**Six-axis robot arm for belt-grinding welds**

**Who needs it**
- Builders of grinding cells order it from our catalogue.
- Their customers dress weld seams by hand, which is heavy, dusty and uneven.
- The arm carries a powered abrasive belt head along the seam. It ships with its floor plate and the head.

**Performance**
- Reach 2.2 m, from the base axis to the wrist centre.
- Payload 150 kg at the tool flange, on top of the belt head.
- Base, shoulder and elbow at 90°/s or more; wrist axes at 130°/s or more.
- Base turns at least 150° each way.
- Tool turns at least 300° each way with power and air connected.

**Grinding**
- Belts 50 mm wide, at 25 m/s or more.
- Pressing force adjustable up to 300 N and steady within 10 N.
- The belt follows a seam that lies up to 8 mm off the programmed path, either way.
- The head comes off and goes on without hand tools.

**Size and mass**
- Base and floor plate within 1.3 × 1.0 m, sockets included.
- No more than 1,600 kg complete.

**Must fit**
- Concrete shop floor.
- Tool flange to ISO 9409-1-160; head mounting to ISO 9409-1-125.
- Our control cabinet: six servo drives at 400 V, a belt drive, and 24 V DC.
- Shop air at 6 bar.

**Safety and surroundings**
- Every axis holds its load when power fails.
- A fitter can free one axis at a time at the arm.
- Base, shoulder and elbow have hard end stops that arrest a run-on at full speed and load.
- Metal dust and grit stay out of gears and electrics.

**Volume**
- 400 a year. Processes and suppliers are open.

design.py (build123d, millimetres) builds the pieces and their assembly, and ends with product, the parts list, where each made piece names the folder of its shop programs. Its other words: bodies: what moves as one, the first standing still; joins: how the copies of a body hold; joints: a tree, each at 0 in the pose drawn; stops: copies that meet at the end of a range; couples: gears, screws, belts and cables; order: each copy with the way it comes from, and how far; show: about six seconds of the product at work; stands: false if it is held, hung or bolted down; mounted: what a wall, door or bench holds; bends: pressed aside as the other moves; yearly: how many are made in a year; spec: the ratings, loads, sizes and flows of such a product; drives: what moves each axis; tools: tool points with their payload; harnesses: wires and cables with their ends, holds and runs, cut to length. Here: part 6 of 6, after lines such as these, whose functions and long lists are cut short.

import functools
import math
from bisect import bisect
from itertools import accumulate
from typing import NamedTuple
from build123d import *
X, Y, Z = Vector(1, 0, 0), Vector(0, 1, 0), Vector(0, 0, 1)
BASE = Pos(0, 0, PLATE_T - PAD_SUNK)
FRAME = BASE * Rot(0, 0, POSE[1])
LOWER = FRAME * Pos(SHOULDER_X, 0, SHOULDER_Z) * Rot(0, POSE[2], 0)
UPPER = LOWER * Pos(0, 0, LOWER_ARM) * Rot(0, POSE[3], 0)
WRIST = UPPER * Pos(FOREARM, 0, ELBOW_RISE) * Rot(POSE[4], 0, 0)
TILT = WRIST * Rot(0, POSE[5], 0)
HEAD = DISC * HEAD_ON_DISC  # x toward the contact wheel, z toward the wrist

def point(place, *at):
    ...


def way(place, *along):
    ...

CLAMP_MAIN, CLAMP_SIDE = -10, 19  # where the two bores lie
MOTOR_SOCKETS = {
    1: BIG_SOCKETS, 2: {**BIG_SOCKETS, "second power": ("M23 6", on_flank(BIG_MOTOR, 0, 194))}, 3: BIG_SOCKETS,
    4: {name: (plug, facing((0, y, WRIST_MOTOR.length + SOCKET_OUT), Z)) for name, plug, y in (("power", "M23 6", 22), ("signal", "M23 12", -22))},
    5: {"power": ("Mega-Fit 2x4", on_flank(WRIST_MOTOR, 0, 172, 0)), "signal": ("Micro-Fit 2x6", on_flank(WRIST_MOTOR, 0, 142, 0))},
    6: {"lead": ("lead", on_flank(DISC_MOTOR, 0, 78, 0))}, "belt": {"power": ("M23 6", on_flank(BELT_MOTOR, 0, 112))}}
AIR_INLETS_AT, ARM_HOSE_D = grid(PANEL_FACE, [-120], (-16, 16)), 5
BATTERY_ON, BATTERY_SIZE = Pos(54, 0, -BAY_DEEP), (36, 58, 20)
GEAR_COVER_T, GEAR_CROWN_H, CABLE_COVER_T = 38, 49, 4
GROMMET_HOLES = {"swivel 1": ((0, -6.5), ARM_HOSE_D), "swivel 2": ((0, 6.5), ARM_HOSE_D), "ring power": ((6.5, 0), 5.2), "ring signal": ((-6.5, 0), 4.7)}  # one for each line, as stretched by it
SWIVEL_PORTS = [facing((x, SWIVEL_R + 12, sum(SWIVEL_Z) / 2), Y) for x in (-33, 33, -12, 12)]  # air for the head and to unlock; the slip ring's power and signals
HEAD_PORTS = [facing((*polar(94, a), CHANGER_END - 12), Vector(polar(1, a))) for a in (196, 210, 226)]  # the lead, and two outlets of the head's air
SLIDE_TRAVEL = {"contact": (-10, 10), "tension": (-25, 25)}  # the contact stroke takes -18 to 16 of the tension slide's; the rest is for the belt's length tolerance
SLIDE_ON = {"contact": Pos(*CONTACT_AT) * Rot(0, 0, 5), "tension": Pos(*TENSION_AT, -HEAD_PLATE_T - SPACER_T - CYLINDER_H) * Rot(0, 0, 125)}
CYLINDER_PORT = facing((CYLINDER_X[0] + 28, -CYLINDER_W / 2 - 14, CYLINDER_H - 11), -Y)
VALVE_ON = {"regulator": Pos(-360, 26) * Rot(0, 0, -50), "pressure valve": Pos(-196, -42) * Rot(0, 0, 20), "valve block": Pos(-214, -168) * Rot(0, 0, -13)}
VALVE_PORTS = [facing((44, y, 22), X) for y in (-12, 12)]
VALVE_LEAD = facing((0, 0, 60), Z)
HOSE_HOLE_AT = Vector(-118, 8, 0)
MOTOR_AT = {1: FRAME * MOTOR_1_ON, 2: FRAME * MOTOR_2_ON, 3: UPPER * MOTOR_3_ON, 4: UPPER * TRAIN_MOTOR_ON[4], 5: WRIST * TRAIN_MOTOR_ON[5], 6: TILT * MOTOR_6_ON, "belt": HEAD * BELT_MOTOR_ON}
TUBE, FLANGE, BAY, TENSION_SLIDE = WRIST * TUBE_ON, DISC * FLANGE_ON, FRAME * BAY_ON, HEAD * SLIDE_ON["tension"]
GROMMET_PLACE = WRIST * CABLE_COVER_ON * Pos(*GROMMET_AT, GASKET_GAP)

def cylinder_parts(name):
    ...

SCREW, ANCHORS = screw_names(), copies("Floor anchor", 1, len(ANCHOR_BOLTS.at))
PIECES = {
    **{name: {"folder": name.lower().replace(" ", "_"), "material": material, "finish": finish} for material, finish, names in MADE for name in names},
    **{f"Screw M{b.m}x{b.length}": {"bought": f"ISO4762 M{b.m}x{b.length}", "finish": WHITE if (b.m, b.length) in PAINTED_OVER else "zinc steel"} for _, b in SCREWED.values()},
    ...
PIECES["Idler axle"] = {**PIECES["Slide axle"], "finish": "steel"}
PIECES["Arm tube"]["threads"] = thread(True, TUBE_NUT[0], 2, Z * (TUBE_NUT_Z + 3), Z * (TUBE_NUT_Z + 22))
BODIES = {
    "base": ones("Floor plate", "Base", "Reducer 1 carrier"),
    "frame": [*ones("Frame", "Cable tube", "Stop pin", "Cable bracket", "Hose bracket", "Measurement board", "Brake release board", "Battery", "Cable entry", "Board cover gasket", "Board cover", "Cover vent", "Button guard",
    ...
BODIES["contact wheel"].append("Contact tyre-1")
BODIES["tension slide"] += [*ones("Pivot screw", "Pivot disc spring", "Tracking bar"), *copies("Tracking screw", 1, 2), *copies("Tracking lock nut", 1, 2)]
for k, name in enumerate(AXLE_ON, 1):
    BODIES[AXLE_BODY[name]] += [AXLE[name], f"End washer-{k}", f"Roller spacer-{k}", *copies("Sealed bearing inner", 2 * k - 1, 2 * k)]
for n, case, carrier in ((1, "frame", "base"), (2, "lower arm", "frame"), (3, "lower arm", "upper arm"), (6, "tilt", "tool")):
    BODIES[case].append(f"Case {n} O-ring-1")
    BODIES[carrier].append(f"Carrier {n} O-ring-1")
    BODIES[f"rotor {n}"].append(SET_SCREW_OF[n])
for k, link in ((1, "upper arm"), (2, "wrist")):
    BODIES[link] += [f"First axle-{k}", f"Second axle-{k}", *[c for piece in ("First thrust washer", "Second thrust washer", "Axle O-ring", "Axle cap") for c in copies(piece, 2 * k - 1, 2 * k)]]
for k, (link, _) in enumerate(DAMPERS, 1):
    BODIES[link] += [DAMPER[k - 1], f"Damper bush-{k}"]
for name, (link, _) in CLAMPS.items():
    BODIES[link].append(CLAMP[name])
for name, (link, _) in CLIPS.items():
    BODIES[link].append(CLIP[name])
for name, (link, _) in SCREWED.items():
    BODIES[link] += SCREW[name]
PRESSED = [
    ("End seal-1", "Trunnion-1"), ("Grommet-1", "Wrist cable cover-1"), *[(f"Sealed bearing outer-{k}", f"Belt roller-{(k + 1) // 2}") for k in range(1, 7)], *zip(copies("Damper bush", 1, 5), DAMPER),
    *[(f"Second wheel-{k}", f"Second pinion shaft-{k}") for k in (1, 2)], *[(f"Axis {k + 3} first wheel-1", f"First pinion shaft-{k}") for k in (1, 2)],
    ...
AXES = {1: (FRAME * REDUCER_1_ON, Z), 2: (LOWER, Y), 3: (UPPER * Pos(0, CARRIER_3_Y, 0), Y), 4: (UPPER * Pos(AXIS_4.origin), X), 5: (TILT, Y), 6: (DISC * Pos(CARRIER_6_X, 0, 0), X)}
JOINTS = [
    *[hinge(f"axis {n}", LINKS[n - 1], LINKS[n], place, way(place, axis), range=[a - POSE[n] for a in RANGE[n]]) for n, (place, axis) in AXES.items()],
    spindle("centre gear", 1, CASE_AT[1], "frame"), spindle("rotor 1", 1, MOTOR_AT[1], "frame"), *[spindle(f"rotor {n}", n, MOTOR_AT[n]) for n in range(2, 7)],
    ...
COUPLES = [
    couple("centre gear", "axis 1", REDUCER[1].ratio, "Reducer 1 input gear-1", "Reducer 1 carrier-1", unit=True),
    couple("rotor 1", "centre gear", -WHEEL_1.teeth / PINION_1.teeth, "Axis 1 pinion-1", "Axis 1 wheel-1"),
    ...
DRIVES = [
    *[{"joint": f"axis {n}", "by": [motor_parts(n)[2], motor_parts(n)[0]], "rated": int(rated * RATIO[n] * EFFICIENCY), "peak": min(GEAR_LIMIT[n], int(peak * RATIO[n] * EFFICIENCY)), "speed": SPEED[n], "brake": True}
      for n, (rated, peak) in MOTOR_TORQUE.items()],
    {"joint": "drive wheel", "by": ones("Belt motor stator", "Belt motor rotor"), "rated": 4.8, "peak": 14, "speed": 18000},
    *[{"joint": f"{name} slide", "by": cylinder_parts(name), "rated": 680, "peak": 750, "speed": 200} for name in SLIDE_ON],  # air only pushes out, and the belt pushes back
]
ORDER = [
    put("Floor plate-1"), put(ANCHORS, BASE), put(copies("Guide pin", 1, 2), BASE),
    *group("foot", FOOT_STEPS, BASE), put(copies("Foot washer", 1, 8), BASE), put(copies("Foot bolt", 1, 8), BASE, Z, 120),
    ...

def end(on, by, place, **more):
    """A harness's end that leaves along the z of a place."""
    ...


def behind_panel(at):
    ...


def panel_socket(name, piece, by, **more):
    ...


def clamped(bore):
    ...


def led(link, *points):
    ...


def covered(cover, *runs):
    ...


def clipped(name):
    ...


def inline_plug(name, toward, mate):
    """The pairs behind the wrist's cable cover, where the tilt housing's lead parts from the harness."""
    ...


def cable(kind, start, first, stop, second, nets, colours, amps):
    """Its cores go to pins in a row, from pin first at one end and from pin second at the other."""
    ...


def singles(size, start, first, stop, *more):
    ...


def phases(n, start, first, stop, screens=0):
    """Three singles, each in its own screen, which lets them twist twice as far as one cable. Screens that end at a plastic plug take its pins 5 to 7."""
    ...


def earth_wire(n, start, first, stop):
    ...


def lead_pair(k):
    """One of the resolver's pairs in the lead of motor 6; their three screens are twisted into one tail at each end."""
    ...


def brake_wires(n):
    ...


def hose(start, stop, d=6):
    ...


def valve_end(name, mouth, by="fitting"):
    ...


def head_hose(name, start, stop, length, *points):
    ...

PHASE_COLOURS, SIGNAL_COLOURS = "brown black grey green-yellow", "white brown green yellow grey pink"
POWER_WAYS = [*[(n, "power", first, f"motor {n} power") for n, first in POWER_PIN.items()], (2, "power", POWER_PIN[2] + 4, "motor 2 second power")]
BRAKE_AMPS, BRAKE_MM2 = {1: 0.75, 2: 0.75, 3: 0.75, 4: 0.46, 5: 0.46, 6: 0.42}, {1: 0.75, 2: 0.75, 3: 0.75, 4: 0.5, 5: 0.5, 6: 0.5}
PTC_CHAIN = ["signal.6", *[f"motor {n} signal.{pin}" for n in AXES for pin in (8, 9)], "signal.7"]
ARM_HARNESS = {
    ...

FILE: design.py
    "wires": [
        *[earth_wire(*ends) for ends in POWER_WAYS], ["PE", "power.33", "earth.1", "6 mm2 green-yellow"], *[wire for n in AXES for wire in brake_wires(n)],
        *[[f"PTC{k}", *PTC_CHAIN[2 * k:2 * k + 2], "0.25 mm2 flex violet", 0.01] for k in range(len(AXES) + 1)],
        *singles("0.75 mm2 flex", "power", 11, "brake supply", 1, "BRAKE_24V BRAKE_0V", "red blue", 3.6), *singles("0.75 mm2 flex", "power", 9, "brake supply", 3, "LIFT BRAKE_0V", "orange blue", 3.6),
    ],
}
AXIS_6_LEAD = {
    "name": "Axis 6 lead", "after": SCREW["trunnion clip"][-1],
    "ends": {**{name: inline_plug(name, -X, "Arm harness.motor 6 ") for name in ("power", "signal")}, "motor": end("Axis 6 motor-1", "lead", MOTOR_AT[6] * MOTOR_SOCKETS[6]["lead"][1].offset(-2).location, pitch=1.5)},
    "holds": {name: clipped(name) for name in ("lead", "loop", "trunnion")},
    "runs": [*covered("tape", ["power", 94, "lead"], ["signal", 91, "lead"]), ["lead", 135, *led(WRIST, (-130, -128, -22), (-108, -140, -46), (-125, -152, -70)), "loop"],
             ["loop", 530, *led(WRIST, (-195, -154, -50), (-208, -154, 0), (-160, -154, 64), (-60, -154, 80), (30, -154, 58), (58, -154, 0)), "trunnion"],
             ["trunnion", 185, *led(TILT, (26, -154, -33), (0, -146, -20), (-3, -120, -3)), "motor"]],
    "cables": [*phases(6, "power", 1, "motor", 5), *[lead_pair(k) for k in range(3)]],
    "wires": [earth_wire(6, "power", 1, "motor"), *singles("0.25 mm2 flex", "signal", 8, "motor", 15, "PTC5 PTC6", "violet violet", 0.01),
              *singles(f"{BRAKE_MM2[6]} mm2 flex", "signal", 10, "motor", 17, "BRAKE6 BRAKE_0V", "red blue", BRAKE_AMPS[6])],
}
TOOL_LINES = {
    "name": "Tool lines", "after": SCREW["swivel"][0],
    "ends": {
        "socket": panel_socket("tool", "Tool socket-1", "M23 9"),
        **{f"inlet {k}": end(f"Air inlet-{k}", "fitting", behind_panel(Pos(AIR_INLETS_AT[k - 1]))) for k in (1, 2)},
        **{name: end("Swivel ring-1", by, FLANGE * port.location, after="Grommet-1")
           for (name, by), port in zip((("swivel 1", "fitting"), ("swivel 2", "fitting"), ("ring power", "M17 4"), ("ring signal", "M12 5")), SWIVEL_PORTS)},
    },
    "holds": {**clamped(CLAMP_SIDE), "cheek": clipped("lines"),
              **{f"{name} hole": {"by": "Grommet-1", "at": point(GROMMET_PLACE, *at, CABLE_COVER_T / 2), "along": way(GROMMET_PLACE, Z), "after": "Grommet-1"} for name, (at, _) in GROMMET_HOLES.items()}},
    "runs": [
        ["socket", 215, "base"], ["inlet 1", 235, "base"], ["inlet 2", 235, "base"], ["base", 970, *led(BASE, (-130, -19, 100), (-26, 0, 210)), "axis"],
        *[["cheek", length, f"{name} hole"] for name, length in zip(GROMMET_HOLES, (100, 100, 110, 94))], *covered("sleeve", ["cover", 780, *led(UPPER, (-100, -8, 219), (200, -20, 206)), "neck"]),
        *covered("ties", ["axis", 590, *led(FRAME, (-34, 45, 755), (-44, 90, 695), (-48, 20, 636), (-10, -120, 622)), "hose"], ["hose", 755, *led(FRAME, (130, -280, 400), (255, -280, 580)), "arm foot"], ["arm foot", 613, "arm top"],
                 ["arm top", 675, *led(LOWER, (0, -350, 1040)), "near"], ["near", 222, "far"], ["far", 425, *led(UPPER, (30, 260, 235)), "case"], ["case", 470, *led(UPPER, (-300, 262, 215), (-372, 80, 217)), "cover"],
                 ["neck", 370, *led(WRIST, (-405, -70, 34), (-340, -131, 20)), "cheek"]),
        *[[f"{name} hole", length, *led(TILT, (110, -275, z - 35)), name] for name, length, z in (("swivel 1", 480, -18), ("ring power", 435, -6), ("ring signal", 450, 6), ("swivel 2", 490, 18))],
    ],
    "cables": [
        cable("grey 4x0.5 PTFE screened robot cable", "socket", 1, "ring power", 1, "U7 V7 W7 PE", PHASE_COLOURS, 3.3),
        cable("grey 5x0.14 screened robot cable", "socket", 5, "ring signal", 1, "+24V FORCE 0V PRESS LOCKED", SIGNAL_COLOURS, 0.3),
        *[hose(f"inlet {k}", f"swivel {k}", ARM_HOSE_D) for k in (1, 2)],
    ],
}
HEAD_LEAD = {
    "name": "Head lead",
    "ends": {"changer": end("Tool plate-1", "lead", FLANGE * HEAD_PORTS[0].location), "motor": end("Belt motor-1", "M23 6", MOTOR_AT["belt"] * MOTOR_SOCKETS["belt"]["power"][1].location),
             **{name: valve_end(name, VALVE_LEAD, "lead") for name in ("pressure valve", "valve block")}},
    "runs": [["changer", 345, *led(HEAD, (-135, -90, 66), (-125, -220, 100)), "motor"], ["changer", 145, *led(HEAD, (-170, -35, 92)), "pressure valve"],
             ["changer", 230, *led(HEAD, (-160, -70, 72), (-205, -145, 88)), "valve block"]],
    "cables": [cable("4x0.5 screened robot cable", "changer", 1, "motor", 1, "U7 V7 W7 PE", PHASE_COLOURS, 3.3), cable("3x0.14 screened cable", "changer", 5, "pressure valve", 1, "+24V FORCE 0V", SIGNAL_COLOURS, 0.15),
               cable("2x0.25 cable", "changer", 7, "valve block", 1, "0V PRESS", SIGNAL_COLOURS, 0.15)],
}
CHANGER_AIR = [end("Tool plate-1", "fitting", FLANGE * port.location) for port in HEAD_PORTS[1:]]
CYLINDER_AIR = {name: end(cylinder_parts(name)[0], "fitting", HEAD * on * CYLINDER_PORT.location) for name, on in SLIDE_ON.items()}
VALVE_AIR = {name: [valve_end(name, port) for port in VALVE_PORTS] for name in VALVE_ON}
HARNESSES = [
    {"name": "Battery lead", "after": SCREW["measurement board"][-1],
     "ends": {"battery": end("Battery-1", "lead", BAY * BATTERY_ON * Pos(-10, 12, BATTERY_SIZE[2])), "board": {"board": "Measurement board-1", "ref": "J4"}},
     "runs": [["battery", 50, "board"]], "wires": singles("0.25 mm2", "battery", 1, "board", 1, "BATT GND", "red black", 0.01)},
    AXIS_6_LEAD, ARM_HARNESS, TOOL_LINES, HEAD_LEAD,
    head_hose("Force supply hose", CHANGER_AIR[0], VALVE_AIR["pressure valve"][1], 90),
    head_hose("Valve hose", VALVE_AIR["pressure valve"][0], VALVE_AIR["valve block"][1], 220, (-105, -65, 22), (-115, -155, 22)),
    head_hose("Contact hose", VALVE_AIR["valve block"][0], CYLINDER_AIR["contact"], 380, (-60, -200, 28), (80, -150, 42)),
    head_hose("Tension supply hose", CHANGER_AIR[1], VALVE_AIR["regulator"][0], 320, (-190, 45, 58), (-285, -45, 32)),
    head_hose("Tension hose", VALVE_AIR["regulator"][1], CYLINDER_AIR["tension"], 410, (-270, -10, 14), (-160, 25, 28), HOSE_HOLE_AT - Z * 8, (-85, -15, -55), (-72, -48, -44)),
]

product = {
    "name": "Six-axis polishing robot arm",
    "yearly": 400,
    "pieces": PIECES,
    "bodies": BODIES,
    "joins": [*[[*pair, "press"] for pair in PRESSED], ["Contact tyre-1", "Belt roller-1", "glue"]],
    "joints": JOINTS,
    "stops": [{"joint": f"{name} slide", "at": end, "between": cylinder_parts(name)[::-1]} for name, travel in SLIDE_TRAVEL.items() for end in travel],
    "bends": [["Abrasive belt-1", "Contact tyre-1"], ["Abrasive belt-1", "Belt roller-3"]],  # the belt follows both wheels and so ties one slide to the other
    "couples": COUPLES,
    "drives": DRIVES,
    "tools": [{"on": "Tool disc-1", "at": FLANGE.position, "payload_kg": 150}],  # the arm's rating, counted on top of the belt head
    "order": ORDER,
    "harnesses": HARNESSES,
    "show": [
        {"move": {"axis 1": -70, "axis 2": -15, "axis 3": -25, "axis 4": -107, "axis 5": -115, "axis 6": 120}, "seconds": 1.5},
        {"move": {"axis 1": 0, "axis 2": 12, "axis 3": -14, "axis 4": 0, "axis 5": 0, "axis 6": 20, "drive wheel": 720, "contact slide": -9, "tension slide": 14.5}, "seconds": 1.5},
        {"move": {"axis 1": 4, "axis 2": 28, "axis 3": 8, "axis 4": -10, "axis 5": 16, "axis 6": -35, "drive wheel": 3600, "contact slide": 4, "tension slide": -7}, "seconds": 2.2, "steady": True},
        {"move": {**{f"axis {n}": 0 for n in AXES}, "drive wheel": 4320, "contact slide": 0, "tension slide": 0}, "seconds": 1.2},
    ],
    "stands": False,
    "mounted": ["Floor plate-1", *ANCHORS],
    "spec": {"grams": 1235000, "volts": 400, "loads": [{"on": "Tool disc-1", "newtons": 1470}]},
}
